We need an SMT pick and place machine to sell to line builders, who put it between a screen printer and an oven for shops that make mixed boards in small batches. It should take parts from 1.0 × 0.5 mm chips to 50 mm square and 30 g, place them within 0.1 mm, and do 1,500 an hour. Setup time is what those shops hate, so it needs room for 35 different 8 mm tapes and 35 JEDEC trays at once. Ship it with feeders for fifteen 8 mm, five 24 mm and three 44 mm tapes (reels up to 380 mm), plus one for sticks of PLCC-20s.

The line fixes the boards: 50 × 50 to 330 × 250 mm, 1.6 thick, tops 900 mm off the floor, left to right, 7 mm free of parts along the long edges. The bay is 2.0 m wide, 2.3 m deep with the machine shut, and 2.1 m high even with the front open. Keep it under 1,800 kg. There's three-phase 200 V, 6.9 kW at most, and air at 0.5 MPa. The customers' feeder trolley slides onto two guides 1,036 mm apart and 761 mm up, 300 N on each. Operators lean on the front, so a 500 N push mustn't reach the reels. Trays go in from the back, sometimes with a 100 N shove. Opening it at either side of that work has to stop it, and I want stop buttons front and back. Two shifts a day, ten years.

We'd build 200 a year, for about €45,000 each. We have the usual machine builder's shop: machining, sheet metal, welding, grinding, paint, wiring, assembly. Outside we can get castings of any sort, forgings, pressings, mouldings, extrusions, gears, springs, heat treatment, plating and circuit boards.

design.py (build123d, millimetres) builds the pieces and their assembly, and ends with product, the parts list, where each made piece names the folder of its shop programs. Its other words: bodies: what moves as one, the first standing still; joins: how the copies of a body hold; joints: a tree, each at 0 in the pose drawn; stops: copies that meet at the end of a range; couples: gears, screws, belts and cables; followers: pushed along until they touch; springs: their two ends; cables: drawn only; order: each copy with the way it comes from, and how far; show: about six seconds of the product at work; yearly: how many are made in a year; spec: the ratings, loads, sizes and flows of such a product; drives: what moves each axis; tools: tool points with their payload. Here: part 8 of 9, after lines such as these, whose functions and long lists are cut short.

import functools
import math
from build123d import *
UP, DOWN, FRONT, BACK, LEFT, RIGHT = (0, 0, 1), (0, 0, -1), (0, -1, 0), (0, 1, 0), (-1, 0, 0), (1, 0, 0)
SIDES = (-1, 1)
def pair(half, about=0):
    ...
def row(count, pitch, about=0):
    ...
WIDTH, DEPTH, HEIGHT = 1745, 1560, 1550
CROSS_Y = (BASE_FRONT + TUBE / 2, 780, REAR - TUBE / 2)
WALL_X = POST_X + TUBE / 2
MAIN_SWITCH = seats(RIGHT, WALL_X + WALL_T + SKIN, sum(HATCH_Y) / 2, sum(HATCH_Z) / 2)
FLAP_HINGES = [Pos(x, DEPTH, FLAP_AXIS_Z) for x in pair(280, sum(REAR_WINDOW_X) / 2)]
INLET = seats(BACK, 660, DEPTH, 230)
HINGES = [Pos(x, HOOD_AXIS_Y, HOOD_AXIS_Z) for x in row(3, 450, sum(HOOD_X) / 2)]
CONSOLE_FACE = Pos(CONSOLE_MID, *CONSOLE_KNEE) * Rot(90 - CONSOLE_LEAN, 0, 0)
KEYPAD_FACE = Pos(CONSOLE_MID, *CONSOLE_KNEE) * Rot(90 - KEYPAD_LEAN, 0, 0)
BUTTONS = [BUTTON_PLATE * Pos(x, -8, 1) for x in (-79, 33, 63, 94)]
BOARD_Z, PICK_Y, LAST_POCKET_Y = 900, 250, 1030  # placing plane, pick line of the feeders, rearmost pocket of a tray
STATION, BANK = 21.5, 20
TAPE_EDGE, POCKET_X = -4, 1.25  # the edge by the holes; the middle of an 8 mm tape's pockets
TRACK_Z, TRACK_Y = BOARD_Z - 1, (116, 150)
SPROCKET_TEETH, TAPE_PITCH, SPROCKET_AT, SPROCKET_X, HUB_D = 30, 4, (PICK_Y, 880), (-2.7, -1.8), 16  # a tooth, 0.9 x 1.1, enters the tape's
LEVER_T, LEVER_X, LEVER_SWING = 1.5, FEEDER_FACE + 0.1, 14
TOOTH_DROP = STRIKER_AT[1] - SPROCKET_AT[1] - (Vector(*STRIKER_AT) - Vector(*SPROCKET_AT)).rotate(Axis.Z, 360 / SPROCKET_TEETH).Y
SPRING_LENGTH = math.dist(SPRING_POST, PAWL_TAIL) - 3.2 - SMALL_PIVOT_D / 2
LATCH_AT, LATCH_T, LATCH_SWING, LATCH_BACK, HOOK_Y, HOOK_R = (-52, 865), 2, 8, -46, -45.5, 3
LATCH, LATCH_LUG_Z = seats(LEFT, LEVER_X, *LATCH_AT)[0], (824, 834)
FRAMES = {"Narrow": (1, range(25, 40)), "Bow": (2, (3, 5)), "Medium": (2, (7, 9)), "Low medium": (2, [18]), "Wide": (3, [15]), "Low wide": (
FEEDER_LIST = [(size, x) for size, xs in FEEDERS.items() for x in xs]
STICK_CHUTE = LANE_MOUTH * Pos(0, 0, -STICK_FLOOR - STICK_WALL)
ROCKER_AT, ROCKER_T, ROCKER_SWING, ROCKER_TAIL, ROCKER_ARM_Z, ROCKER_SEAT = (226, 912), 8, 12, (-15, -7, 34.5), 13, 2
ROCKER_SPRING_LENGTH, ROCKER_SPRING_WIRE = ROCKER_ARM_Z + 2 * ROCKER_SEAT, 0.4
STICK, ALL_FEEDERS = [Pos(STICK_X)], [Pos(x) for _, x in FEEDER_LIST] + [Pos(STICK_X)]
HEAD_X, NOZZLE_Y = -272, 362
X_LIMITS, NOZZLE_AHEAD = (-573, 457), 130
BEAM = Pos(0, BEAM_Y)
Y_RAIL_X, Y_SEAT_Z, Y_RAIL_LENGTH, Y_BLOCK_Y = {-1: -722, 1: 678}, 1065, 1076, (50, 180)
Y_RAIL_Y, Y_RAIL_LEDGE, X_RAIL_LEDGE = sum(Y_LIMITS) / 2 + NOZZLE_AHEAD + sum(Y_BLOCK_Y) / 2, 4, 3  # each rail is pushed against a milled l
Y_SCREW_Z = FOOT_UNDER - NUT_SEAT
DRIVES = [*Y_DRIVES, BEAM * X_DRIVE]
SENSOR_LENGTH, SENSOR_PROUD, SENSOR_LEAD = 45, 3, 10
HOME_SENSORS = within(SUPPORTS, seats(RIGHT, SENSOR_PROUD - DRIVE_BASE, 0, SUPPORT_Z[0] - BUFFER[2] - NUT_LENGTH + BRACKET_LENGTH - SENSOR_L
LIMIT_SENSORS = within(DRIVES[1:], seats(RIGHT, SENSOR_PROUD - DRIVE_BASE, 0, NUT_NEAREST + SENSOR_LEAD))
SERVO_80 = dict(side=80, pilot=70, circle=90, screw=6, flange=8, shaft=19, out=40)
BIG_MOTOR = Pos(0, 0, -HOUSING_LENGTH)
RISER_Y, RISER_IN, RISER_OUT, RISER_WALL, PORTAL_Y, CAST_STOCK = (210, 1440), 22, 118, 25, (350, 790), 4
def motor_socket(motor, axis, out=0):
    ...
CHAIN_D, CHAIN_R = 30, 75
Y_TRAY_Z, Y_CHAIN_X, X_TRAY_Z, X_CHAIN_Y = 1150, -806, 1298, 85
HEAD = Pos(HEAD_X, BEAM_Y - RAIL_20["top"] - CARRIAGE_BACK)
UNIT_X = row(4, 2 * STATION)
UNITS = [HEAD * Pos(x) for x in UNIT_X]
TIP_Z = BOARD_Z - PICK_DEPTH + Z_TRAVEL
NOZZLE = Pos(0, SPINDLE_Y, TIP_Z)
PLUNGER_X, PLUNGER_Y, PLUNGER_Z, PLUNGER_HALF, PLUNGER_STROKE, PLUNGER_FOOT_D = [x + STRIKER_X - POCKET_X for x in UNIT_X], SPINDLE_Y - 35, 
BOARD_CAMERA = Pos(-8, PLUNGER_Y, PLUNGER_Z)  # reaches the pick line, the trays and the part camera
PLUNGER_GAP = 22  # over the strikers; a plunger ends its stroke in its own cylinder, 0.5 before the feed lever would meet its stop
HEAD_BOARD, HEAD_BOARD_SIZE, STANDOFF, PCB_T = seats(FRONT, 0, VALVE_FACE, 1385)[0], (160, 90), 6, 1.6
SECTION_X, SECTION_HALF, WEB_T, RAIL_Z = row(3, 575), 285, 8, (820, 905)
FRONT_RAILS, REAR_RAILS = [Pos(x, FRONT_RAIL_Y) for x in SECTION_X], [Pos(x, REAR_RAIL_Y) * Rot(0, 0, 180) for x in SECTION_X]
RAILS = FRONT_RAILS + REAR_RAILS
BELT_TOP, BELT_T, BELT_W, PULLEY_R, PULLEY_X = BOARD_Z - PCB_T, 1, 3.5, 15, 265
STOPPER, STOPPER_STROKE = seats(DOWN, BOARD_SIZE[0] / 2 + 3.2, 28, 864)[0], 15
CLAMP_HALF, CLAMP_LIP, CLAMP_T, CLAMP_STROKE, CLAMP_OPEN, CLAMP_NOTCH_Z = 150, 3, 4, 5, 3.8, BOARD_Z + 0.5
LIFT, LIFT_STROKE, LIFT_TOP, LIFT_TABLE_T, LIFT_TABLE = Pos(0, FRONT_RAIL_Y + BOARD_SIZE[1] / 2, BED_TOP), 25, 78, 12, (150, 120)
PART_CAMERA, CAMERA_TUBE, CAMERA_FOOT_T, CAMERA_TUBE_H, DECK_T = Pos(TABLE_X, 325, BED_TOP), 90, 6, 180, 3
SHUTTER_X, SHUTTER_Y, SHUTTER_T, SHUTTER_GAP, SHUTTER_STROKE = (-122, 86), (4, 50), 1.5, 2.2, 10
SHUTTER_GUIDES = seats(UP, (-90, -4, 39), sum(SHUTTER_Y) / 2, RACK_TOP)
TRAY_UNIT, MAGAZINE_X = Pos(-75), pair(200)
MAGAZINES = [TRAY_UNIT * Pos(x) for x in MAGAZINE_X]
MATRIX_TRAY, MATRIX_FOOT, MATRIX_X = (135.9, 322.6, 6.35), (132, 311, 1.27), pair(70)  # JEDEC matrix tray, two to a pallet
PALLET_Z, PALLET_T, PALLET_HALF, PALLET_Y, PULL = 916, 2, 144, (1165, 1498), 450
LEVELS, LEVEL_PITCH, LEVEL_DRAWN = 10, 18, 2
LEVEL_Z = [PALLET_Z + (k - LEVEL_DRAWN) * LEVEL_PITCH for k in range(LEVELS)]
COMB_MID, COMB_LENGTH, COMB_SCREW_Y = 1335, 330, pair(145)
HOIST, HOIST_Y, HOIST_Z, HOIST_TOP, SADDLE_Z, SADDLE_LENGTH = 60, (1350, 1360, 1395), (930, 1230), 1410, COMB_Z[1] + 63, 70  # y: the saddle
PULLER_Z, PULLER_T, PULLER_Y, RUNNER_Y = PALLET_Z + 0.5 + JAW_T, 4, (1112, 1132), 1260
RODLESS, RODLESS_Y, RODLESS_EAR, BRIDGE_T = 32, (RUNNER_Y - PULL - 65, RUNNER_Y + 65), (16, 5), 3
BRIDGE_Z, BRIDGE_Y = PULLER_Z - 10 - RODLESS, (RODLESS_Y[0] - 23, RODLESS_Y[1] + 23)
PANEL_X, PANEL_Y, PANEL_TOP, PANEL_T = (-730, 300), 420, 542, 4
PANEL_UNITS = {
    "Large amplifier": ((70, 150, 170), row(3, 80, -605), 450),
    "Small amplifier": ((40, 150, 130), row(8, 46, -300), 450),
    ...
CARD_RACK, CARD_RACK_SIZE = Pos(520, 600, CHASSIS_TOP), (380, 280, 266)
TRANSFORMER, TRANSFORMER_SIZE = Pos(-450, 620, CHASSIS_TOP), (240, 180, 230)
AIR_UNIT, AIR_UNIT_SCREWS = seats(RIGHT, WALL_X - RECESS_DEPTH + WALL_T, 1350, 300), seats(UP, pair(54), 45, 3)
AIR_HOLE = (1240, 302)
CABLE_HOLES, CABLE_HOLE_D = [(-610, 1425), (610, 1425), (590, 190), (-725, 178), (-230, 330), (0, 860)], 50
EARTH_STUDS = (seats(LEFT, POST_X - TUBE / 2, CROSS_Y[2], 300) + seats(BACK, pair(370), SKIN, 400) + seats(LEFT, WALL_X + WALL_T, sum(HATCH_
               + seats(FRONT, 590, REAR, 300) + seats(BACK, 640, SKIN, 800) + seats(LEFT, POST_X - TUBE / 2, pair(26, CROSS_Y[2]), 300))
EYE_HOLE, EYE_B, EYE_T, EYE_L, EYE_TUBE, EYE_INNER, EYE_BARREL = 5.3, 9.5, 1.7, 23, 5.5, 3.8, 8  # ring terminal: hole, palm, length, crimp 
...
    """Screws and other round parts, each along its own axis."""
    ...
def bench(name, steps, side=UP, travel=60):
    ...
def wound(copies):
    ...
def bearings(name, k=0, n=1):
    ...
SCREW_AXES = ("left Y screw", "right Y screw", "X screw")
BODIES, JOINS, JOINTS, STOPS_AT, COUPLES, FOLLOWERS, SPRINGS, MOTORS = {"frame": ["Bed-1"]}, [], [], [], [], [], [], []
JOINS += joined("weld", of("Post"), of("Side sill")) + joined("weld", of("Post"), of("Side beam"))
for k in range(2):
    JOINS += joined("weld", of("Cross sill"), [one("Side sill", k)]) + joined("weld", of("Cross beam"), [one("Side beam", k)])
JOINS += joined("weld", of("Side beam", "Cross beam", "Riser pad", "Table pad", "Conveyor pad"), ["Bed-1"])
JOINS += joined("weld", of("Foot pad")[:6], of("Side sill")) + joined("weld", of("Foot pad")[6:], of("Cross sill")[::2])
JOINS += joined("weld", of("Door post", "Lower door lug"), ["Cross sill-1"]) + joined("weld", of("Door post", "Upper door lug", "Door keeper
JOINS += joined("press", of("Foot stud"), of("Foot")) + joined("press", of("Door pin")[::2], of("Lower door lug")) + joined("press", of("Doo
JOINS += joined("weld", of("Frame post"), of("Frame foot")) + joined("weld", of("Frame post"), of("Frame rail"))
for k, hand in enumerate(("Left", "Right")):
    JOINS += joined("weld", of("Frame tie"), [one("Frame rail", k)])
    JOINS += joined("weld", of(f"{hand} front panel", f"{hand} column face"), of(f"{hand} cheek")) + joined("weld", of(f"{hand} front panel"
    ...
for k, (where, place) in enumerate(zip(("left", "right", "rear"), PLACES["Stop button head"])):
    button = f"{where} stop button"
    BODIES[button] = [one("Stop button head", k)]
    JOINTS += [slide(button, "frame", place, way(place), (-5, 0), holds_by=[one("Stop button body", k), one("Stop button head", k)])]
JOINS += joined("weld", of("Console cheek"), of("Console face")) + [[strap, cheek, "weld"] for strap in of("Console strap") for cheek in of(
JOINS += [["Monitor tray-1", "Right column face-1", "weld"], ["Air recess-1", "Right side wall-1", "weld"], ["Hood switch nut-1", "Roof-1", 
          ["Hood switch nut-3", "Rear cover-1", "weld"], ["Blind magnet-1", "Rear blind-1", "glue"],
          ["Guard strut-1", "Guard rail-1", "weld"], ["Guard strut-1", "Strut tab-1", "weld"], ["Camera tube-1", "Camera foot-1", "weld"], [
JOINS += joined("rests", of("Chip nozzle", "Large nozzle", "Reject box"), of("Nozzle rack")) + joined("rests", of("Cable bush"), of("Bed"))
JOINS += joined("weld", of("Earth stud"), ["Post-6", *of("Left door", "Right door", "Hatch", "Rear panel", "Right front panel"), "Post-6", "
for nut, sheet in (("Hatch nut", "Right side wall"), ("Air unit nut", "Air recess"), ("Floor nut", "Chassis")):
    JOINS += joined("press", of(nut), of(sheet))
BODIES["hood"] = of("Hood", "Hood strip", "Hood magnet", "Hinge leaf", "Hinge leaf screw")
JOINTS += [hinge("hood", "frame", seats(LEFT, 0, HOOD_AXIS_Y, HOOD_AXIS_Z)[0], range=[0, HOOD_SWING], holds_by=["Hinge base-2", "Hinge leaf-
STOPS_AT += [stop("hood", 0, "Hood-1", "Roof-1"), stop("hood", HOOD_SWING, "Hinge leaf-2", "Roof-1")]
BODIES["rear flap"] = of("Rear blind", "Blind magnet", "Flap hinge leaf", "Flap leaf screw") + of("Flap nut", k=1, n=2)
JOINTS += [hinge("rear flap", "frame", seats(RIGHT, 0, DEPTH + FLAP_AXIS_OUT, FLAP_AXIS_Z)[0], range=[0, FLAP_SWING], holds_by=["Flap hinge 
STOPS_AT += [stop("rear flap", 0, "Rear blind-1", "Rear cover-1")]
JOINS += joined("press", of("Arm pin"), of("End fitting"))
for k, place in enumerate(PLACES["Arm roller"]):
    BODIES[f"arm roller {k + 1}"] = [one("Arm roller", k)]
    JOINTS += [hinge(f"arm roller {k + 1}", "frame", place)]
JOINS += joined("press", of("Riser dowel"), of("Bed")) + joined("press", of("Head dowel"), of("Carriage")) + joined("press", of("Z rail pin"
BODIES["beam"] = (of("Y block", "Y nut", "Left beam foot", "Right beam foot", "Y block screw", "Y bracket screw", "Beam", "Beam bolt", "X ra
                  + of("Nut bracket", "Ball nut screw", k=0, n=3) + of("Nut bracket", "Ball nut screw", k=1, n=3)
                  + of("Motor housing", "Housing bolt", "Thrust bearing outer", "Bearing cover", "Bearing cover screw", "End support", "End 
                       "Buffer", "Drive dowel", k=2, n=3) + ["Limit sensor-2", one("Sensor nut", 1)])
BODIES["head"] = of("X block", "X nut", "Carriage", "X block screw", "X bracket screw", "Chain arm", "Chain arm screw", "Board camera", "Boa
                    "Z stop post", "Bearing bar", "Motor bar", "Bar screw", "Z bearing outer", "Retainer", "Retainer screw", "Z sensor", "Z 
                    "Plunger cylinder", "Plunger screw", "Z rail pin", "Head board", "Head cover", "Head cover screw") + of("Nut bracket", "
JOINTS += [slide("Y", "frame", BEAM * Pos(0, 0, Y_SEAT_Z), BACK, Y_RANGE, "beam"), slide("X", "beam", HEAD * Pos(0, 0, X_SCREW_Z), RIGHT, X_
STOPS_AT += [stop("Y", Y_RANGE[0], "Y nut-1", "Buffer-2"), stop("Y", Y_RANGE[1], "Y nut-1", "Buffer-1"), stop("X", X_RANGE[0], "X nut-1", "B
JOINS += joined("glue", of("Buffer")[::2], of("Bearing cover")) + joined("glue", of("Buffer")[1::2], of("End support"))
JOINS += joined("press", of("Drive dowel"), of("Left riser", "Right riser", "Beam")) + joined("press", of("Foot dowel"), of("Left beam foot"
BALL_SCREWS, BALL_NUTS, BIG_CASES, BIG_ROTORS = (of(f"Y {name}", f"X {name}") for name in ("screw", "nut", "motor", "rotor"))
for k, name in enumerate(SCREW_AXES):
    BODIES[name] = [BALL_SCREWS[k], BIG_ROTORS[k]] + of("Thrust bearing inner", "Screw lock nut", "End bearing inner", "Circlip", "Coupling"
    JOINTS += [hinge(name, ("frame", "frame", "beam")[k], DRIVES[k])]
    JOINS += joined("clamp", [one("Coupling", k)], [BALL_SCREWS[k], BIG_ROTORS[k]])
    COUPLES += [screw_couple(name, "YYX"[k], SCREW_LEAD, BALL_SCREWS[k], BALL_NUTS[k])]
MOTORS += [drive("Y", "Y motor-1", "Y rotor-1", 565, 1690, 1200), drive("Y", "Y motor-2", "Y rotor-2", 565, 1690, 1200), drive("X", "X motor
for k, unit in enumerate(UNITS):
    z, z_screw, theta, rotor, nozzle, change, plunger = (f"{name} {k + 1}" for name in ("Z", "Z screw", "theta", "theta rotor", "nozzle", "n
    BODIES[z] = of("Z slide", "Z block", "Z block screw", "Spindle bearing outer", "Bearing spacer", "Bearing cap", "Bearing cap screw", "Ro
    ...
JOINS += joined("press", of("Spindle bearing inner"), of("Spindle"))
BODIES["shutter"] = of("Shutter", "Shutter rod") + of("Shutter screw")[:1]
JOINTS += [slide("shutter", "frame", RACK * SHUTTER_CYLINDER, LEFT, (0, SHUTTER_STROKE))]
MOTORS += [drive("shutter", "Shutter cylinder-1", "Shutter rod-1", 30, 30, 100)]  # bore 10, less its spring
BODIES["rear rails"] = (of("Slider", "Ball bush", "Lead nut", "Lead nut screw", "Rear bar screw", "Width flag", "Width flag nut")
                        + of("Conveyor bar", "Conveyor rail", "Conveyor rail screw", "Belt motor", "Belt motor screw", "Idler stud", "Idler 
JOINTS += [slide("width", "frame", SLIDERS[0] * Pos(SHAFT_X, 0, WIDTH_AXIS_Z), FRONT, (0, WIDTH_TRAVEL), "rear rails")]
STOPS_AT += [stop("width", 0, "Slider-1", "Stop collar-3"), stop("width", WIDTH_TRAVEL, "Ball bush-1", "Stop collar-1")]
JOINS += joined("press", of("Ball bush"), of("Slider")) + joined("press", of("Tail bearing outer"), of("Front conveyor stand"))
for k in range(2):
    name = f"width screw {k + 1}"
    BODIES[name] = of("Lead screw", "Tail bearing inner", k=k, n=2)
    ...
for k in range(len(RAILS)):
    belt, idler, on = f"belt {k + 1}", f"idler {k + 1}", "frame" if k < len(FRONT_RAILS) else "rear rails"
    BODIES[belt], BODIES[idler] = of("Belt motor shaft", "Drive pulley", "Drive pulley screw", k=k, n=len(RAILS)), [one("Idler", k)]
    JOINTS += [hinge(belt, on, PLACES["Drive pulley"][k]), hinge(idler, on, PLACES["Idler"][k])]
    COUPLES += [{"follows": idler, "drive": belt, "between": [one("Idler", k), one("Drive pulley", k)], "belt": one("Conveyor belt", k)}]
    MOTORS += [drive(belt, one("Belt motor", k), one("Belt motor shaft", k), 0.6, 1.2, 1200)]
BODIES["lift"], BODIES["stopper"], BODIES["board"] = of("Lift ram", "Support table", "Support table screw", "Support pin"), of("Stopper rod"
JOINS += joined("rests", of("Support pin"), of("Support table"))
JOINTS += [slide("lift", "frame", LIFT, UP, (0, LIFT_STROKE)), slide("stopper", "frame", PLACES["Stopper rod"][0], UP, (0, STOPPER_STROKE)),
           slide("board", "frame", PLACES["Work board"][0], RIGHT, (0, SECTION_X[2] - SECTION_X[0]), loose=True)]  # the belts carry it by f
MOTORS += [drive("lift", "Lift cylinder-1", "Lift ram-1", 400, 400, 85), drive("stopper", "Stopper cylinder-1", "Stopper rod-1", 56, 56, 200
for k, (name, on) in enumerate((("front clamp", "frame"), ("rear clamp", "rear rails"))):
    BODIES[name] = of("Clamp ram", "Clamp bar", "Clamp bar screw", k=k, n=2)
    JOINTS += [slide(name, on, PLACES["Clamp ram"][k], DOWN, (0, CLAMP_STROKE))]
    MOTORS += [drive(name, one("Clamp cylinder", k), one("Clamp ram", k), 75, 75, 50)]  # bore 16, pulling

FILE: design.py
# ---- Feeders

# A plunger presses a lever's striker through 13 degrees, and the pawl clicks back over one tooth of 12 while the clutch holds the sprocket. The spring then draws the tape on by 4 with 9 N;
# wider pitches take several strokes. Lever, axle and striker are hardened and greased. The cover presses the tape on the sprocket with 1 to 3 N.
FEEDER_FRAMES, SPOOLS = of(*(f"{kind} feeder frame" for kind in FRAMES), "Stick stand"), of("Narrow spool", "Medium spool", "Wide spool")
SPROCKET_AXLES, SPOOL_AXLES = (of("Narrow axle", "Medium axle", "Wide axle", k=k, n=2) for k in range(2))
FILM_BELTS, REEL_PINS = of("Long film belt", "Short film belt"), of("Narrow reel pin", "Medium reel pin", "Wide reel pin")
TAPE_NOSES, TAPE_COVERS, TAPE_WHEELS = (of(f"Narrow tape {name}", f"Medium tape {name}", f"Wide tape {name}") for name in ("nose", "cover", "wheel"))
REELS = [name for name in PLACES if name.endswith((" reel", "tape coil"))]
KNOBS, FEEDER_SIZES = of("Red knob", "Blue knob", "Grey knob"), [size for size, _ in FEEDER_LIST] + [1]


def on_feeder(k, *names):
    """The copies of these pieces that belong to the k-th feeder."""
    left = ALL_FEEDERS[k].position.X - STATION / 2
    return [copy for copy in of(*names) if 0 < place_of(copy).position.X - left < FEEDER_SIZES[k] * STATION]


def spring(copy, first, second, length=SPRING_LENGTH):
    return {"copy": copy, "from": [first, point(place_of(copy))], "to": [second, point(place_of(copy) * Pos(0, 0, length))]}


JOINS += joined("weld", TAPE_NOSES, FEEDER_FRAMES[:-1]) + joined("press", of("Sprocket clutch"), of("Sprocket"))
JOINS += joined("press", KNOBS, of("Clamp lever")) + joined("press", of("Lock knob"), of("Lock rod"))
for k, frame in enumerate(FEEDER_FRAMES):
    JOINS += joined("press", on_feeder(k, "Feeder pin", "Diamond pin", "Reel stud", "Stop pin"), [frame])
LEVERED = [k for k, size in enumerate(FEEDER_SIZES) if size == 1]
for n, k in enumerate(LEVERED):
    clamp, lever = f"feeder clamp {n + 1}", one("Clamp lever", n)
    BODIES[clamp] = [lever, KNOBS[n]]
    JOINTS += [hinge(clamp, "frame", ALL_FEEDERS[k] * LATCH, range=[0, LATCH_SWING])]
    STOPS_AT += [stop(clamp, 0, lever, "Feeder table-1"), stop(clamp, LATCH_SWING, lever, on_feeder(k, "Stop pin")[-1])]
    SPRINGS += [spring(on_feeder(k, "Feed spring")[-1], clamp, "frame")]
FED = [4, 6, 8, 10]  # the feeders that stand under the four nozzles in the placing cycle below
for k in range(len(FEEDER_LIST)):
    lever, pawl, sprocket, spool = (f"{name} {k + 1}" for name in ("feed lever", "pawl", "sprocket", "spool"))
    BODIES[lever], BODIES[pawl] = [one(name, k) for name in ("Feed lever", "Pawl pivot", "Pawl nut", "Striker", "Pivot nut")], [one("Pawl", k)]
    BODIES[sprocket], BODIES[spool] = [one("Sprocket", k), one("Sprocket clutch", k)], [SPOOLS[k], one("Spool lid", k)]
    freed = {lever: LEVER_SWING}  # with the lever home, the stop pin locks pawl and sprocket
    JOINTS += [hinge(lever, "frame", PLACES["Sprocket"][k], range=[0, LEVER_SWING]), hinge(pawl, lever, PLACES["Pawl"][k], range=[0, 10]),
               hinge(sprocket, "frame", PLACES["Sprocket"][k], after=freed), hinge(spool, "frame", place_of(SPOOLS[k]))]
    STOPS_AT += [stop(lever, at, one("Feed lever", k), one("Spring post", k)) for at in (0, LEVER_SWING)]
    if k in FED:
        FOLLOWERS += [{"joint": lever, "between": [one("Striker", k), one("Plunger rod", FED.index(k))], "toward": -1}]
    FOLLOWERS += [{"joint": pawl, "between": [one("Pawl", k), one("Sprocket", k)], "toward": -1}]
    COUPLES += [{"follows": spool, "drive": sprocket, "between": [SPOOLS[k], one("Sprocket", k)], "belt": FILM_BELTS[k]}]
    SPRINGS += [spring(one("Feed spring", k), pawl, "frame")]
BODIES["escapement"] = of("Escapement")
JOINTS += [hinge("escapement", "frame", PLACES["Escapement pivot"][0], range=[0, ROCKER_SWING])]
STOPS_AT += [stop("escapement", 0, "Escapement-1", "Stick nose-1"), stop("escapement", ROCKER_SWING, "Escapement-1", one("Stop pin", len(FEEDER_LIST)))]
SPRINGS += [spring("Escapement spring-1", "frame", "escapement", ROCKER_SPRING_LENGTH)]

# ---- Tray unit

JOINS += joined("weld", of("Outer upright", "Tall upright"), of("Upright foot")) + joined("weld", of("Outer upright", "Inner upright"), ["Lintel-1"]) + joined("weld", of("Tall upright"), ["Lintel-2"])
JOINS += joined("weld", of("Portal tie") * 2, of("Outer upright", "Tall upright")) + joined("weld", of("Track strip"), of("Pallet track")) + joined("weld", of("Puller jaw"), of("Puller"))
JOINS += [["Pillar-1", "Pillar foot-1", "weld"], *joined("rests", of("Gate rod"), of("Yoke"))]
DRAWN_PALLETS = of("Pallet")[LEVEL_DRAWN::LEVELS]
BODIES["magazines"] = of("Tray saddle", "Saddle screw", "Yoke", "Yoke screw", "Comb", "Comb tie", "Comb tie screw", "Gate rod") + [pallet for pallet in of("Pallet") if pallet not in DRAWN_PALLETS]
BODIES["puller"] = of("Puller runner", "Puller", "Puller jaw", "Puller screw")
JOINTS += [slide("tray lift", "frame", TRAY_UNIT * Pos(0, HOIST_Y[1], SADDLE_Z), UP, (PALLET_Z - LEVEL_Z[-1], PALLET_Z - LEVEL_Z[0]), "magazines"),
           slide("puller", "frame", TRAY_UNIT * Pos(0, RUNNER_Y, BRIDGE_Z + RODLESS), FRONT, (0, PULL))]
# 0.64 N m on a lead of 5 at 90 %; bore 16 at 0.5 MPa
MOTORS += [drive("tray lift", "Tray lift-1", "Tray saddle-1", 720, 2100, 250, brake=True), drive("puller", "Puller cylinder-1", "Puller runner-1", 90, 90, 600)]
for k, pallet in enumerate(DRAWN_PALLETS):
    name = f"pallet {k + 1}"
    BODIES[name] = [pallet, *of("Matrix tray", k=k, n=2)]
    JOINS += joined("rests", of("Matrix tray", k=k, n=2), [pallet]) + [[other, one("Gate rod", k), "magnet"] for other in of("Pallet", k=k, n=2) if other != pallet]
    JOINTS += [slide(name, "magazines", MAGAZINES[k] * Pos(0, COMB_MID, PALLET_Z), FRONT, (0, PULL), comes_out=True, after={"tray lift": 8})]  # alone it slides only with its tab out of the jaw
    STOPS_AT += [stop(name, 0, pallet, one("Gate rod", k))]


# ---- Order of assembly

def build_width_axis(k):
    def mine(*names):
        return of(*names, k=k, n=2)

    nuts = of("Sensor nut", k=k + 1, n=3)
    slider = [put(mine("Slider")), put(mine("Ball bush", "Lead nut"), FRONT), *inward(mine("Lead nut screw")), put(mine("Width flag nut"), BACK, 10), *inward(mine("Width flag"))]
    steps = [put(mine("Rear conveyor stand")), put(one("Home sensor", len(DRIVES) + k), FRONT, 30), put(nuts[0], FRONT, 35), put(nuts[1], BACK, 15),
             put(mine("Guide shaft"), FRONT), put(one("Guide shaft screw", k + 2), BACK, 40), put(mine("Width motor", "Lead screw"), BACK, 430), *inward(mine("Width motor screw")),
             put(one("Stop collar", k + 2), FRONT, 350), *bench(f"slider {k + 1}", slider, FRONT, 360), put(one("Stop collar", k), FRONT, 100), *inward(of("Stop collar screw")[k::2]),
             *bench(f"front stand {k + 1}", [put(mine("Front conveyor stand")), put(mine("Tail bearing inner", "Tail bearing outer"), BACK, 25)], FRONT, 30), put(one("Guide shaft screw", k), FRONT, 40)]
    return bench(f"width axis {k + 1}", steps, UP, 200)


def build_conveyor_rail(k):
    def mine(*names):
        return of(*names, k=k, n=len(RAILS))

    inside, outside = (BACK, FRONT) if k < len(FRONT_RAILS) else (FRONT, BACK)
    steps = [put(mine("Conveyor rail")), put(mine("Belt motor", "Belt motor shaft"), outside, 30), *inward(mine("Belt motor screw")), put(mine("Drive pulley"), inside, 20), *inward(mine("Drive pulley screw")),
             put(mine("Idler stud", "Idler"), inside, 25), put(mine("Idler nut"), outside, 15), wound(mine("Conveyor belt"))]
    return bench(f"conveyor rail {k + 1}", steps, UP, 100)


def build_guide_arm(k):
    def mine(*names):
        return of(*names, k=k, n=2)

    fitting = [put(mine("End fitting")), put(mine("Arm roller"), DOWN, 30), put(mine("Arm pin"), RIGHT)]
    steps = [put(mine("Front table stand")), put(mine("Arm rail")), put(mine("Arm plate"), (SIDES[k], 0, 0)), *bench(f"end fitting {k + 1}", fitting, FRONT), *inward(mine("Arm rail screw", "Arm plate screw", "End fitting screw"))]
    return bench(f"guide arm {k + 1}", steps, UP, 120)


def build_tray_unit():
    shield = [put("Shield-1"), put("Tray amplifier-1", BACK), *inward(of("Tray amplifier screw"))]
    portals = [put("Lintel-1"), put(of("Outer upright", "Inner upright"), DOWN), put(of("Portal tie"), BACK), put(of("Tall upright"), BACK), put("Lintel-2"), put(of("Upright foot"), DOWN),
               put(of("Fence"), FRONT), *bench("shield", shield, FRONT, 150), *inward(of("Fence screw"))]
    magazines = [put("Yoke-1"), put(of("Comb"), DOWN), *inward(of("Yoke screw")), put(of("Comb tie"), DOWN), *inward(of("Comb tie screw"))]
    lift = [put("Pillar foot-1"), put("Pillar-1"), put(of("Tray lift", "Tray saddle"), FRONT), *inward(of("Tray lift screw")), *bench("magazines", magazines, FRONT, 200), *inward(of("Saddle screw"))]
    tracks = [step for k in range(len(MAGAZINES)) for step in bench(f"pallet track {k + 1}", [put(one("Pallet track", k)), put(of("Track strip", k=k, n=2))], UP, 240)]
    return [*tracks, put("Bridge-1", UP, 240), put(of("Puller cylinder", "Puller runner")), *inward(of("Track screw")), *bench("portals", portals, UP, 240), *inward(of("Upright bolt")),
            *bench("tray lift", lift, BACK, 400), *inward(of("Pillar bolt")), put(of("Pallet"), BACK, 370), put(of("Gate rod"), UP, 220),
            {"group": "puller", "steps": [put("Puller-1"), put(of("Puller jaw"), DOWN)]}, lay("@puller", (0, 0, 4), (0, -200, 0)), *inward(of("Puller screw")),
            lay(of("Matrix tray"), (0, 0, 8), (0, -400, 0))]


def build_bed():
    camera = [put("Camera foot-1"), put("Camera tube-1"), put("Light deck-1"), put("Camera grommet-1", LEFT, 15), put("Part camera-1", UP, 200), *inward(of("Part camera screw")),
              put(of("Standoff")[:4], UP, 10), put("Light board-1"), *inward(of("Board screw")[:4])]
    changer = [put("Nozzle rack-1"), put(of("Chip nozzle", "Large nozzle", "Reject box", "Shutter spacer"), UP, 30), put("Shutter-1"), put(of("Shutter guide"), UP, 12), put(of("Pivot nut")[-len(SHUTTER_GUIDES):], DOWN, 8), put(of("Shutter cylinder", "Shutter rod")),
               *inward(of("Shutter screw"))]
    guard = [put("Guard rail-1"), put("Guard strut-1", BACK), put("Strut tab-1", BACK)]
    return [put(of("Lift cylinder", "Lift ram")), *inward(of("Lift bolt")), put("Support table-1"), *inward(of("Support table screw")), put(of("Support pin"), UP, 20),
            *bench("part camera", camera), *inward(of("Camera bolt")), put(of("Cable bush"), UP, 25),
            *build_width_axis(0), *build_width_axis(1), *inward(of("Stand bolt")), put(of("Conveyor bar")), *inward(of("Front bar screw", "Rear bar screw")),
            *(step for k in range(len(RAILS)) for step in build_conveyor_rail(k)), *inward(of("Conveyor rail screw")),
            put(of("Board sensor"), BACK, 20), lay(of("Stopper cylinder", "Stopper rod"), (0, 20, 0), (0, 0, 120)), *inward(of("Board sensor screw", "Stopper screw")),
            *(put(of("Clamp cylinder", "Clamp ram", k=k, n=2)) for k in range(2)), *inward(of("Clamp cylinder screw")), put(of("Clamp bar")), *inward(of("Clamp bar screw")),
            *bench("nozzle changer", changer, UP, 260), *inward(of("Nozzle rack screw")),
            put(of("Waste chute"), UP, 200), *inward(of("Chute screw")), *build_guide_arm(0), *build_guide_arm(1), put(of("Feeder table")), *inward(of("Table bolt")),
            *bench("guard", guard, FRONT, 120), *inward(of("Guard bolt", "Strut screw")), *build_tray_unit()]


def earth(k):
    return [step for name in ("Earth stud", "Earth lug", "Earth washer", "Earth nut") for step in inward([one(name, k)], 14)]


def build_base():
    steps = [put(of("Cross sill")), *(put(of(name)) for name in ("Side sill", "Post", "Door post", "Cross beam", "Side beam", "Bed")), put(of("Riser pad", "Table pad", "Conveyor pad")), put(of("Foot pad"), DOWN), put(of("Lower door lug"), DOWN),
             put(of("Upper door lug", "Door keeper"), FRONT), put(of("Door pin"), UP, 12), put(of("Foot stud"), DOWN, 80), put(of("Foot nut"), DOWN, 80), put(of("Foot"), DOWN, 30)]
    steps += [*earth(0), *earth(6), *earth(7), *build_bed(), put(of("Riser dowel")), put(of("Left riser", "Right riser"), UP, 400), put(of("Riser bolt"), DOWN, 700)]
    chassis = [put("Chassis-1"), put(of("Floor nut"), DOWN, 10), put(of("Unit panel", "Card rack", "Transformer")), *inward(of("Floor screw")), put(of(*PANEL_UNITS), FRONT, 200), *inward(of("Unit screw"))]
    return [*steps, {"group": "electrics", "steps": chassis}, lay("@electrics", (0, 0, 8), (0, DEPTH, 0)), *(lay(of("Chassis screw")[k::3], (0, 0, 20), (0, out, 0)) for k, out in enumerate((-120, 850, 120)))]


def build_screw_drive(k, side, travel):
    def mine(*names):
        return of(*names, k=k, n=3)

    far = way(DRIVES[k])
    near, rings = [-v for v in far], bearings("Thrust bearing", k, 3)
    limit = [one("Limit sensor", k - 1), one("Sensor nut", k - 1)] if k else []
    seat = [put(mine("Drive dowel"), side, 15), put(mine("Home sensor") + limit[:1], side, 50), put(mine("Home sensor nut") + limit[1:], side, 10)]
    housing = [put(mine("Motor housing")), put(rings[1], far, 40), put(rings[0], far, 25), put(mine("Bearing cover"), far, 10), *inward(mine("Bearing cover screw")), put(mine("Buffer")[0], far, 10)]
    support = [put(mine("End support")), put(mine("Buffer")[1], near, 10)]
    steps = [put([BALL_SCREWS[k], BALL_NUTS[k]]), put(mine("Nut bracket"), far, 500), *inward(mine("Ball nut screw")), *bench(f"{SCREW_AXES[k]} housing", housing, near, 120),
             put(mine("Screw lock nut"), near, 100), put(mine("Coupling"), near, 80), put([BIG_CASES[k], BIG_ROTORS[k]], near, 50), *inward(mine("Motor screw", "Coupling screw")),
             *bench(f"{SCREW_AXES[k]} support", support, far, 70), put(bearings("End bearing", k, 3)[0], far, 50), put(mine("Circlip"), far, 30)]
    return seat + bench(f"{SCREW_AXES[k]} drive", steps, side, travel) + inward(mine("Housing bolt", "End support bolt"))


def build_gantry():
    beam = [put("Beam-1"), put(of("X rail"), FRONT), *inward(of("X rail screw")), put(of("X block")[2:], LEFT, 520), put(of("X block")[:2], LEFT, 420),
            *build_screw_drive(2, FRONT, 90), put("X chain tray-1", BACK, 90), *inward(of("Chain bracket screw")[:3])]
    carriage = [put("Carriage-1"), put(of("Head dowel"), FRONT, 20), put("Chain arm-1", BACK), *inward(of("Chain arm screw"))]
    return [put(of("Y rail")), *inward(of("Y rail screw")),
            put(of("Y block")[1::2], FRONT, 400), put(of("Y block")[::2], FRONT, 270), *build_screw_drive(0, UP, 110), *build_screw_drive(1, UP, 110),
            put(of("Left beam foot", "Right beam foot")), put(of("Foot dowel"), UP, 35), *inward(of("Y block screw", "Y bracket screw")), *bench("X axis", beam), *inward(of("Beam bolt")),
            *bench("carriage", carriage, FRONT, 200), *inward(of("X block screw", "X bracket screw")),
            put(of("Liner spacer"), RIGHT, 15), put("Liner-1", RIGHT, 30), *inward(of("Liner screw"))]


def build_head():
    spindle_rings, z_rings = bearings("Spindle bearing"), bearings("Z bearing")
    bar = [put("Bearing bar-1"), *(put(rings, UP, 16) for rings in z_rings), put("Retainer-1"), *inward(of("Retainer screw")), put(of("Z sensor"), UP, 45), put(of("Z sensor nut")[::2], DOWN, 25), put(of("Z sensor nut")[1::2], UP, 12)]
    steps = [put("Head plate-1"), put(of("Z rail pin"), FRONT, 10), put(of("Z rail"), FRONT), *inward(of("Z rail screw")), put(of("Z block")[::2], UP, 110), put(of("Z block")[1::2], UP, 50), *inward(of("Z stop post"), 10),
             put(of("Z slide"), FRONT), *inward(of("Z block screw"))]
    for k in range(len(UNITS)):
        steps += [lay(of("Theta motor", "Theta rotor", k=k, n=4), (0, 0, 55), (0, -100, 0)), put(spindle_rings[2 * k + 1], DOWN, 35), put(one("Bearing spacer", k), DOWN, 30),
                  *bench(f"spindle {k + 1}", [put(one("Spindle", k)), put(spindle_rings[2 * k], UP, 50)], DOWN, 50)]
    steps += [*inward(of("Theta motor screw")), put(of("Bearing cap"), DOWN, 50), *inward(of("Bearing cap screw")), put(of("Spindle nut"), UP, 20),
              put(of("Theta sensor"), DOWN, 45), put(of("Theta sensor nut"), UP, 12)]
    for k in range(len(UNITS)):
        holder = [put(of("Spline nut", "Spline shaft", k=k, n=4)), put(one("Spline clip", k), LEFT, 8), put(one("Nozzle spring", k), UP, 25), put(one("Nozzle holder", k), DOWN, 10), put(one("Nozzle", k), DOWN, 15),
                  *(put(list(detent), [-v for v in way(place_of(detent[0]))], 10) for detent in zip(of("Detent body", k=k, n=4), of("Detent ball", k=k, n=4)))]
        steps += [put(of("Rotary joint stem", "Rotary joint housing", k=k, n=4), UP, 15), put(of("Motor pulley", "Spindle pulley", k=k, n=4), DOWN), *bench(f"nozzle holder {k + 1}", holder, DOWN, 45),
                  *inward(of("Motor pulley screw", "Spindle pulley screw", "Nozzle screw", k=k, n=4)), wound([one("Theta belt", k)]), put(of("Z screw", "Z nut", k=k, n=4), UP, 110)]
    steps += [*inward(of("Z nut screw")), *bench("Z bearings", bar, UP, 90), put(of("Z lock nut"), UP, 25), put(of("Z coupling"), UP, 20), put("Motor bar-1"), *inward(of("Bar screw")),
              *(put(of("Z motor", "Z rotor", k=k, n=4), UP, 35) for k in range(len(UNITS))), *inward(of("Z motor screw", "Z coupling screw"))]
    valves = [put("Valve plate-1"), put(of("Ejector"), FRONT), *(put(of("Plunger cylinder", "Plunger rod", k=k, n=4), FRONT) for k in range(len(UNITS))), put("Board camera-1", FRONT),
              *inward(of("Ejector screw", "Plunger screw", "Board camera screw")),
              put(of("Standoff")[4:], FRONT, 10), put("Head board-1", FRONT), *inward(of("Board screw")[4:])]
    return [*bench("head", steps, FRONT, 150), *inward(of("Head screw")), *bench("valves", valves, FRONT), *inward(of("Valve plate screw")), put("Head cover-1", FRONT, 160), *inward(of("Head cover screw"))]


def panel_mount(parts, nut, travel=70):
    out = way(place_of(parts[0]))
    return [put(parts, out, travel), put(nut, [-v for v in out], travel)]


def build_column(k, hand):
    steps = [put(f"{hand} front panel-1"), put(f"{hand} cheek-1", BACK), put(f"{hand} column face-1"),
             *panel_mount(of("Stop button body", "Stop button head", k=k, n=3), one("Stop button nut", k)), *panel_mount([one("Column button", k)], one("Button nut", len(BUTTONS) + k), 30)]
    if hand == "Right":
        face, keys = way(CONSOLE_FACE), way(KEYPAD_FACE)
        console = [put("Console face-1"), put("Console cheek-1", LEFT), put("Console cheek-2", RIGHT), put("Keyboard-1", [-v for v in keys], 12), put(of("Disk drive"), BACK, 130), put("Button plate-1", face), put("Display-1", face),
                   put("Display glass-1", face), *(step for n, button in enumerate(("Red button-1", "White button-1", "Green button-1", "Red button-2")) for step in panel_mount([button], one("Button nut", n), 30)),
                   *inward(of("Display screw", "Keyboard screw", "Disk drive screw")), put(of("Console strap"), BACK)]
        steps += [*earth(5), *bench("console", console, FRONT, 130), *inward(of("Console screw")), put("Monitor tray-1", UP, 160), put("Grommet-2", BACK, 15), put(of("Monitor", "Monitor screen"), UP, 160), *inward(of("Monitor screw"))]
    return bench(f"{hand.lower()} column", steps, FRONT, 450)


def build_covers():
    frame = [put(of("Frame foot")), put(of("Frame post")), put(of("Frame rail")), put(of("Frame tie")), put("Y chain tray-1", RIGHT), *inward(of("Y tray screw"))]
    wall = [put("Right side wall-1"), put("Air recess-1", LEFT), put(of("Hatch nut", "Air unit nut"), LEFT, 10), put("Air grommet-1", RIGHT, 90), put("Air unit-1", RIGHT, 90), put("Hatch-1", RIGHT), *earth(3),
            *inward(of("Air unit screw", "Hatch screw"), 100), *panel_mount(of("Main switch"), one("Main switch nut"))]
    roof = [put("Roof-1"), put("Grommet-1"), put(of("Fan", k=0, n=2)), *inward(of("Fan screw", k=0, n=2)), put("Hood switch nut-1", DOWN, 10), put("Hood switch-1", DOWN, 20), put("Hood switch nut-2", DOWN, 35),
            *panel_mount(of("Signal tower", "Green lamp", "Amber lamp", "Red lamp"), of("Button nut")[-1], 25)]
    rear = [put("Rear cover-1"), put("Hood switch nut-3", FRONT, 10), put("Blind switch-1", FRONT, 20), put("Hood switch nut-4", FRONT, 35),
            *panel_mount(of("Stop button body", "Stop button head", k=2, n=3), one("Stop button nut", 2)), put("Rear window-1", FRONT), put("Rear blind-1", BACK), put("Blind magnet-1", BACK, 10),
            *(put(of("Flap hinge base", "Flap hinge leaf", k=k, n=2), BACK) for k in range(len(FLAP_HINGES))),
            *inward(of("Rear window screw", "Flap base screw", "Flap leaf screw")), *inward(of("Rear window nut", "Flap nut"), 12)]
    panel = [put("Rear panel-1"), *earth(4), put(of("Fan", k=1, n=2), FRONT), *inward(of("Fan screw", k=1, n=2)), *panel_mount(of("Mains inlet"), "Inlet nut-1", 25)]
    steps = [*bench("upper frame", frame, UP, 900), *(lay(of("Frame bolt", k=k, n=2), (0, 0, 30), (side * 60, 0, 0)) for k, side in enumerate(SIDES)), put("Chain mast-1"), *inward(of("Chain bracket screw")[3:]), *build_column(0, "Left"), *build_column(1, "Right"),
             *(step for k, side in enumerate(SIDES) for screws in [of("Column screw", k=k, n=2)] for step in (*inward(screws[:2] + screws[4:]), lay(screws[2:4], (0, 0, 20), (side * 400, 0, 0)))),
             put("Left side wall-1", LEFT), *bench("right wall", wall, RIGHT, 100), *inward(of("Side wall screw")), put("Left side cover-1", LEFT), put("Right side cover-1", RIGHT), *inward(of("Side cover screw"))]
    for k, hand in enumerate(("Left", "Right")):
        door = [put(f"{hand} door-1"), *earth(k + 1), *panel_mount(of("Lock barrel", "Lock plug", k=k, n=2), one("Lock nut", k), 30)]
        steps += [{"group": f"{hand.lower()} door", "steps": door}, lay(f"@{hand.lower()} door", (0, 0, 5), (0, -60, 0)), lay(one("Lock cam", k), (0, 6, 0), (0, 0, -60))]
    return steps + [*inward(of("Lock cam screw"), DEPTH), *bench("roof", roof, UP, 100), *inward(of("Roof screw")), put("Roof box-1"), *inward(of("Roof box screw")),
                    *bench("rear cover", rear, BACK), *bench("rear panel", panel, BACK), *inward(of("Rear screw"))]

def build_feeder(k):
    def mine(*names):
        return on_feeder(k, *names)

    steps = [put(FEEDER_FRAMES[k]), put(mine("Feeder pin", "Diamond pin"), UP, 12), put(mine("Reel stud", "Stop pin"), LEFT, 15)]
    if k == len(FEEDER_LIST):
        nose = [put("Stick nose-1"), put("End wall-1", BACK), *inward(of("End wall screw")), put("Escapement spring-1", UP, 10), put("Escapement-1", UP, 20)]
        steps += [*bench("stick nose", nose, RIGHT), put(mine("Escapement pivot", "Spring post"), RIGHT), put("Lane cover-1", RIGHT), put("Stick chute-1", RIGHT),
                  *inward(of("Lane screw", "Stick chute screw")), put(mine("Spring post nut") + mine("Pivot nut")[:1], LEFT, 8),
                  put("Stick-1", way(STICK_CHUTE), 30), put("Stick clip-1", way(STICK_CHUTE * Rot(90, 0, 0)), 50), *inward(of("Clip screw"), 15)]
    else:
        steps += [put(TAPE_NOSES[k], RIGHT), put([*mine("Feed lever"), SPOOLS[k]], RIGHT),
                  put(mine("Sprocket", "Spring post", "Spool lid", "Striker", "Medium guide post", "Wide guide post"), RIGHT), put(mine("Sprocket clutch", "Pawl"), RIGHT), put([*mine("Pawl pivot"), TAPE_WHEELS[k]], RIGHT),
                  put([SPROCKET_AXLES[k], SPOOL_AXLES[k]], RIGHT), lay(TAPE_COVERS[k], (0, 0, 3), (60, 0, 0)), put([*mine("Tape cover screw"), one("Feed spring", k)], RIGHT),
                  put(mine("Pawl nut", "Spring post nut", "Axle nut") + mine("Pivot nut")[:1], LEFT, 8), wound([FILM_BELTS[k]]), put(mine(*REELS), RIGHT), put([REEL_PINS[k], *mine("Grip cheek")], RIGHT),
                  *inward(mine("Guide post screw"))]
    if k in LEVERED:
        n = LEVERED.index(k)
        clamp = [{"group": f"clamp lever {n + 1}", "steps": [put(mine("Clamp lever")), put(KNOBS[n], UP, 30)]}, lay(f"@clamp lever {n + 1}", (22, 0, 0), (0, -15, 0), (0, 0, 420)),
                 put(mine("Clamp pivot") + mine("Feed spring")[-1:], RIGHT, 20), put(mine("Pivot nut")[1], LEFT, 4)]
    else:
        clamp = bench(f"lock rod {k + 1}", [put(mine("Lock rod")), put(mine("Lock knob"), UP, 20)], UP, 240)
    return [*bench(f"feeder {k + 1}", steps, UP, 420), *clamp]


def build_hood():
    hood = [put("Hood-1"), put("Hood magnet-1", UP, 10), put("Hood strip-1", DOWN), *(put(of("Hinge base", "Hinge leaf", k=k, n=len(HINGES))) for k in range(len(HINGES))), *inward(of("Hinge leaf screw"))]
    return bench("hood", hood, UP, 450) + inward(of("Hinge base screw"))


LEFT_TO_RIGHT = sorted(range(len(ALL_FEEDERS)), key=lambda k: ALL_FEEDERS[k].position.X)
ORDER = [*build_base(), *build_gantry(), *build_head(), *build_covers(), *(step for k in LEFT_TO_RIGHT for step in build_feeder(k)),
         *build_hood(), put("Work board-1", LEFT, 500)]


# ---- One placing cycle

def over(nozzle, x, y):
    return {"X": x - HEAD_X - UNIT_X[nozzle], "Y": y - NOZZLE_Y}


def pulled(stroke):
    return dict.fromkeys(("puller", "pallet 1", "pallet 2"), stroke)


def all_four(name, value):
    return {f"{name} {k + 1}": value for k in range(len(UNITS))}


BELT_TURN = math.degrees((SECTION_X[1] - SECTION_X[0]) / (PULLEY_R + BELT_T))
FED_X, PICK_Z, PLACE_Z = FEEDER_LIST[FED[0]][1] + POCKET_X, TIP_Z - TRACK_Z - 0.5, TIP_Z - BOARD_Z - 0.5
TRAY_POCKET = (PLACES["Matrix tray"][2] * Pos(0, 18.5 - PULL, MATRIX_TRAY[2])).position
SHOW = [
    {"move": {"board": SECTION_X[1] - SECTION_X[0], "belt 1": BELT_TURN, "belt 2": BELT_TURN, "belt 4": -BELT_TURN, "belt 5": -BELT_TURN, "stopper": STOPPER_STROKE, **over(0, FED_X, PICK_Y)}, "seconds": 1.4},
    {"move": {"lift": LIFT_STROKE, "front clamp": CLAMP_OPEN, "rear clamp": CLAMP_OPEN, **all_four("plunger", PLUNGER_STROKE)}, "seconds": 0.3},
    {"move": all_four("plunger", PLUNGER_GAP + TOOTH_DROP), "seconds": 0.1},
    {"move": {**all_four("plunger", PLUNGER_GAP), **{f"sprocket {k + 1}": -360 / SPROCKET_TEETH for k in FED}}, "seconds": 0.2},
    {"move": {**all_four("plunger", 0), **all_four("Z", PICK_Z)}, "seconds": 0.3},
    {"move": all_four("Z", 0), "seconds": 0.3},
    {"move": over(1, PART_CAMERA.position.X, PART_CAMERA.position.Y), "seconds": 0.7},
    {"light": True, "seconds": 0.3},
    {"move": {**over(1, 0, 600), "theta 1": 180, "theta 2": 90, "theta 3": -90, "theta 4": -180}, "seconds": 0.7},
    {"move": {"Z 1": PLACE_Z, "Z 2": PLACE_Z}, "seconds": 0.25},
    {"move": {"Z 1": 0, "Z 2": 0}, "seconds": 0.25},
    {"move": over(2, -90, 470), "seconds": 0.4},
    {"move": {"Z 3": PLACE_Z, "Z 4": PLACE_Z}, "seconds": 0.25},
    {"move": {"Z 3": 0, "Z 4": 0}, "seconds": 0.25},
    {"move": {**over(0, TRAY_POCKET.X, TRAY_POCKET.Y), **pulled(PULL), "shutter": SHUTTER_STROKE, **all_four("theta", 0)}, "seconds": 0.9},
    {"move": {"Z 1": TIP_Z - TRAY_POCKET.Z}, "seconds": 0.25},
    {"move": {"Z 1": 0}, "seconds": 0.25},
    {"move": {**over(0, 0, 520), **pulled(0)}, "seconds": 0.9},
    {"move": {"Z 1": PLACE_Z, "tray lift": -5 * LEVEL_PITCH}, "seconds": 0.5},
    {"move": {"Z 1": 0, "lift": 0, "stopper": 0, "front clamp": 0, "rear clamp": 0}, "seconds": 0.4},
]


# ---- Cables and air lines

CABLES, TRUNK_Y, FRONT_RUN_Z, REAR_RUN_Z, BED_RUN_Z = [], 190, 600, 557, 718
REAR_LEFT_WAY, REAR_RIGHT_WAY, CONSOLE_WAY, LEFT_WAY, CONVEYOR_WAY, WIDTH_WAY = CABLE_HOLES
AIR, EARTH = "#3f7fd0 plastic", "#9ab83a plastic"
NOZZLE_MOUTH, JOINT_MOUTH = UNITS[0] * NOZZLE * Pos(0, 0, 1), PLACES["Rotary joint housing"][0] * Pos(0, -12, 19)


def cable(d, *legs, finish="black rubber"):
    """legs: a body and the corners that it carries; each corner is rounded to 3.3 diameters."""
    through = []
    for body, corners in legs:
        path = [Vector(corner) for corner in corners]
        runs = [b - a for a, b in zip(path, path[1:])]
        marks = [(path[0], runs[0])]
        for corner, before, after in zip(path[1:], runs, runs[1:]):
            leg = 3.3 * d * math.tan(math.radians(before.get_angle(after)) / 2)
            marks += [(corner - before.normalized() * leg, before), (corner + after.normalized() * leg, after)] * (leg > 0.5)
        through += [[body, [round(v, 1) for v in at], [round(v, 3) + 0.0 for v in run.normalized()]] for at, run in [*marks, (path[-1], runs[-1])]]
    CABLES.append({"d": d, "finish": finish, "through": through})


def beside(corners):
    """Shifts a common way to the next of sixteen places in its loom."""
    i, j = divmod(len(CABLES) % 16, 4)
    return [Vector(corner) + Vector(i - 1.5, j - 1.5, (i + j) % 4 - 1.5) * 5.5 for corner in corners]


def spots(place, *corners):
    return [(place * Pos(corner)).position for corner in corners]


def terminal(name, k=0, level=1):
    """The upper (level 1) or lower (-1) plug of a unit on the panel, or the k-th card's in the rack."""
    if name == "Card rack":
        return spots(CARD_RACK, (row(9, 40)[k], -CARD_RACK_SIZE[1] / 2 - 3, CARD_RACK_SIZE[2] / 2 + 20 * level))[0]
    (_, h, d), xs, z = PANEL_UNITS[name]
    return Vector(xs[k] if len(xs) > 1 else xs[0] + 12 * k, PANEL_Y - d, z + level * h / 4)


def out_of(plug, y=TRUNK_Y):
    return [plug, Vector(plug.X, y, plug.Z)]


def up_through(hole, plug, top):
    """From a plug in the cabinet through a hole in the bed."""
    turn, rise = beside([(*hole, REAR_RUN_Z if hole[1] > CROSS_Y[1] else FRONT_RUN_Z), (*hole, top)])
    y = TRUNK_Y + turn.Y - hole[1]
    return [*out_of(plug, y), *[Vector(plug.X, y, turn.Z), turn] * (abs(plug.X - hole[0]) > 40 or hole[1] > TRUNK_Y + 40), rise]


def jumper(d, first, second):
    y = beside([(0, TRUNK_Y, 0)])[0].Y
    cable(d, ("frame", out_of(first, y) + out_of(second, y)[::-1]))


def strip(k, level=1):
    return terminal("Terminal strip", k, level)


def fuse(k, level=1):
    return terminal("Fuse block", k, level)


def card(k, level=1):
    return terminal("Card rack", k, level)


def sensor_tail(place):
    return spots(place, (0, 0, -SENSOR_LENGTH))[0]


def from_air_unit(*corners):
    x, y, z = beside([(WALL_X - 45, AIR_HOLE[0], AIR_HOLE[1])])[0]
    y, z = (AIR_HOLE[0] + y) / 2, (AIR_HOLE[1] + z) / 2
    return [(x, AIR_UNIT[0].position.Y - 60, z), (x, y, z), (x - 120, y, z), (x - 120, y, REAR_RUN_Z), *beside(corners)]


# The cabinet
SWITCH_BACK, TRANSFORMER_TOP = spots(MAIN_SWITCH[0], (0, 0, -60))[0], spots(TRANSFORMER, (0, 0, TRANSFORMER_SIZE[2]))[0]
cable(18, ("frame", [*spots(INLET[0], (0, 0, -12), (0, 0, -660)), (INLET[0].position.X, 900, SWITCH_BACK.Z), (INLET[0].position.X, SWITCH_BACK.Y, SWITCH_BACK.Z), SWITCH_BACK]))
cable(12, ("frame", [SWITCH_BACK, *spots(MAIN_SWITCH[0], (0, 0, -115), (-320, 0, -115)), *[Vector(terminal("Breaker").X, 255, z) for z in (SWITCH_BACK.Z, terminal("Breaker").Z)], terminal("Breaker")]))
jumper(10, terminal("Breaker", 0, -1), terminal("Line filter"))
jumper(10, terminal("Line filter", 0, -1), terminal("Contactor", 1))
jumper(10, terminal("Contactor", 1, -1), terminal("Contactor", 0))
jumper(10, terminal("Contactor", 0, -1), strip(6, -1))
jumper(8, terminal("Line filter", 1, -1), strip(5, -1))
jumper(10, terminal("Contactor", 0, -1), terminal("Amplifier fuses"))
jumper(8, strip(6), terminal("Small contactor", 1))
jumper(8, terminal("Small contactor", 1, -1), terminal("Small contactor", 0))
jumper(8, terminal("Small contactor", 0, -1), terminal("Conveyor driver", 0, -1))
for name in ("Contactor", "Small contactor"):
    for k in range(2):  # coil and mirror contact
        jumper(5, terminal("Safety relay", 0, -1), terminal(name, k, -1) + Vector(10, 0, 0))
jumper(4, terminal("Safety relay"), card(6, -4))
for k, name in enumerate(("Supply 24 V", "Supply 5 V")):
    jumper(6, fuse(-1, -1), terminal(name, 0, -1))
jumper(6, terminal("Supply 24 V"), fuse(3))
jumper(8, fuse(3, -1), strip(6))
jumper(6, strip(6, -1), fuse(1))
jumper(6, fuse(1, -1), strip(-2, -1))
jumper(8, strip(-6, -1), fuse(-4))
jumper(8, terminal("Supply 5 V"), card(0, -5))
for plug in (terminal("Safety relay", 0, -1), card(8, -5)):
    jumper(5, strip(5), plug)
AMPLIFIERS = [(name, k) for name in ("Large amplifier", "Small amplifier") for k in range(len(PANEL_UNITS[name][1]))]
for n, (name, k) in enumerate(AMPLIFIERS):
    jumper(*((8, terminal("Amplifier fuses", 4 * k - 4, -1)) if n < 3 else (5, strip(n - 6))), terminal(name, k, -1))
    jumper(4, card(1 + n // 6, n % 6 - 3), terminal(name, k, -1) + Vector(0, 0, 15))
jumper(5, card(3), terminal("Conveyor driver", 1, -1))
for plug, shift in ((fuse(-4, -1), 0), (fuse(-2), 12)):
    top = TRANSFORMER_TOP + Vector(shift, shift, 0)
    cable(8, ("frame", [*out_of(plug), (-748, TRUNK_Y, 300 + shift), (-748, top.Y, 450 + shift), top + Vector(0, 0, 57 + shift), top]))

# Earth
LUG_LEADS = [spots(stud, *[(0, y, 1 + EYE_TUBE / 2) for y in (EYE_L - EYE_B / 2, 60)]) for stud in EARTH_STUDS]
cable(5, ("frame", spots(INLET[0], (12, 0, -12), (12, 0, -52)) + LUG_LEADS[0][::-1]), finish=EARTH)
cable(5, ("frame", [*LUG_LEADS[6], (742, 1400, 200), (742, TRUNK_Y, 200), *out_of(strip(0, -1))[::-1]]), finish=EARTH)
for k, door in enumerate(("left door", "right door")):
    cable(4, (door, LUG_LEADS[k + 1]), ("frame", [(LUG_LEADS[k + 1][0].X, y, 300) for y in (100, TRUNK_Y)] + out_of(strip(k + 1, -1))[::-1]), finish=EARTH)
cable(4, ("frame", [*LUG_LEADS[3][:1], LUG_LEADS[3][0] + Vector(0, 0, -25), (742, 617, 419), (742, TRUNK_Y, 419), *out_of(strip(3, -1))[::-1]]), finish=EARTH)
cable(4, ("frame", [*LUG_LEADS[4], (690, 1534, 360), (712, 1534, 240), *LUG_LEADS[7][::-1]]), finish=EARTH)
cable(4, ("frame", up_through(CONSOLE_WAY, strip(4, -1), LUG_LEADS[5][1].Z) + LUG_LEADS[5][::-1]), finish=EARTH)

# The Y drives
for k, hole in enumerate((REAR_LEFT_WAY, REAR_RIGHT_WAY)):
    cable(8, ("frame", up_through(hole, terminal("Large amplifier", k), Y_SCREW_Z) + spots(PLACES["Y motor"][k], motor_socket(SERVO_80, "Y", 40), motor_socket(SERVO_80, "Y"))))
    tail, inside = sensor_tail(HOME_SENSORS[k]), Y_RAIL_X[SIDES[k]] - SIDES[k] * (RISER_IN + 10)
    cable(4, ("frame", [*up_through((LEFT_WAY, CONSOLE_WAY)[k], card(4, k), 745), (inside, TRUNK_Y + 5, 765), (inside, tail.Y, 765), (tail.X, tail.Y, 765), tail]))
TAIL = sensor_tail(LIMIT_SENSORS[0])
cable(4, ("frame", [*up_through(REAR_RIGHT_WAY, card(4, 3), 930), (640, 1470, 930), (815, 1470, 930), (815, TAIL.Y, 930), (TAIL.X, TAIL.Y, 930), TAIL]))

Y_CHAIN_Z, X_CHAIN_Z = (pair(CHAIN_R, tray + CHAIN_D / 2 + CHAIN_R) for tray in (Y_TRAY_Z, X_TRAY_Z))
Y_CHAIN_FIXED = [(Y_CHAIN_X, Y_RAIL_Y + y, Y_CHAIN_Z[0]) for y in (105, 65)]
Y_CHAIN_MOVING = spots(BEAM, *[(Y_CHAIN_X, y, Y_CHAIN_Z[1]) for y in pair(40, Y_BLOCK_Y[1])])
X_CHAIN_FIXED = spots(BEAM, *[(sum(X_LIMITS) / 2 + x, X_CHAIN_Y, X_CHAIN_Z[0]) for x in (-40, 0)])
X_CHAIN_MOVING = spots(BEAM, *[(HEAD_X + x, X_CHAIN_Y, X_CHAIN_Z[1]) for x in (30, -30)])
OFF_THE_MAST = spots(BEAM, (Y_CHAIN_X, 265, Y_CHAIN_Z[1]), (-720, 265, Y_CHAIN_Z[1]))
OVER_HEAD, BOARD_PLUGS = 1478, HEAD * HEAD_BOARD * Pos(0, 0, STANDOFF + PCB_T + 7)
cable(CHAIN_D, ("frame", Y_CHAIN_FIXED), ("beam", Y_CHAIN_MOVING), finish="black plastic")
cable(CHAIN_D, ("beam", X_CHAIN_FIXED), ("head", X_CHAIN_MOVING), finish="black plastic")


def to_beam(start, *corners):
    """start: the corners as far as the top of the rear left hole."""
    tray = [(Y_CHAIN_X + 100, REAR_LEFT_WAY[1] + 70, 1230), (Y_CHAIN_X, REAR_LEFT_WAY[1] + 70, 1200), (Y_CHAIN_X, REAR_LEFT_WAY[1] - 40, Y_CHAIN_Z[0]), Y_CHAIN_FIXED[1]]
    return ("frame", start + beside(tray)), ("beam", [*beside([Y_CHAIN_MOVING[0], *OFF_THE_MAST]), *corners])


def to_head(start, *corners):
    """corners: in the head, once the lead is over the carriage."""
    beam = beside([*spots(BEAM, (-500, X_CHAIN_Y, X_CHAIN_Z[0])), X_CHAIN_FIXED[1]])
    arm = beside([X_CHAIN_MOVING[0], *spots(BEAM, (HEAD_X - 70, X_CHAIN_Y, X_CHAIN_Z[1])), *spots(HEAD, (-70, 22, X_CHAIN_Z[1]))])
    return *to_beam(start, *beam), ("head", arm + spots(HEAD, *corners))


def risen(plug):
    return up_through(REAR_LEFT_WAY, plug, 1040) + beside([(REAR_LEFT_WAY[0], REAR_LEFT_WAY[1] + 70, 1130)])


def board_plug(x, y, out=0):
    return tuple((HEAD.inverse() * BOARD_PLUGS * Pos(x, y, out)).position)


X_CASE = spots(BEAM.inverse() * DRIVES[2] * BIG_MOTOR, motor_socket(SERVO_80, "X"))[0]
cable(8, *to_beam(risen(terminal("Large amplifier", 2)), *spots(BEAM, (-550, 146, 1292), (X_CASE.X, 146, 1292), (X_CASE.X, X_CASE.Y, 1292), X_CASE)))
for k, sensor in enumerate((HOME_SENSORS[2], LIMIT_SENSORS[1])):
    x, y, z = sensor_tail(BEAM.inverse() * sensor)
    cable(4, *to_beam(risen(card(4, 2 + 2 * k)), *spots(BEAM, (-660, 154, 1292), (x, 154, 1292), (x, 154, z), (x, y, z))))
PLUNGER_TOP, CAMERA_X = PLUNGER_Z + 68, BOARD_CAMERA.position.X
cable(4, *to_head(risen(card(5)), (0, -8, OVER_HEAD + 6), (0, -76, OVER_HEAD + 6), (0, -76, 1297), (-4, -122, 1297), (-4, -122, 1150), (CAMERA_X, -115, 1125), (CAMERA_X, -115, PLUNGER_TOP)))
for k, x in enumerate((-63, 23)):
    cable(4, *to_head(risen(card(8, k)), (x, -10, OVER_HEAD + 6), (x, -110, OVER_HEAD), (x, board_plug(x, 38, 14)[1], 1440), board_plug(x, 38, 14), board_plug(x, 38)))
cable(6, *to_head(from_air_unit((*REAR_LEFT_WAY, REAR_RUN_Z), (*REAR_LEFT_WAY, 1040), (REAR_LEFT_WAY[0], REAR_LEFT_WAY[1] + 70, 1130)),
                  (-91, -30, 1470), (-91, -114, 1470), (-91, -114, 1320), (UNIT_X[0] - 4, -112, 1280), (UNIT_X[0] - 4, -112, 1250)), finish=AIR)
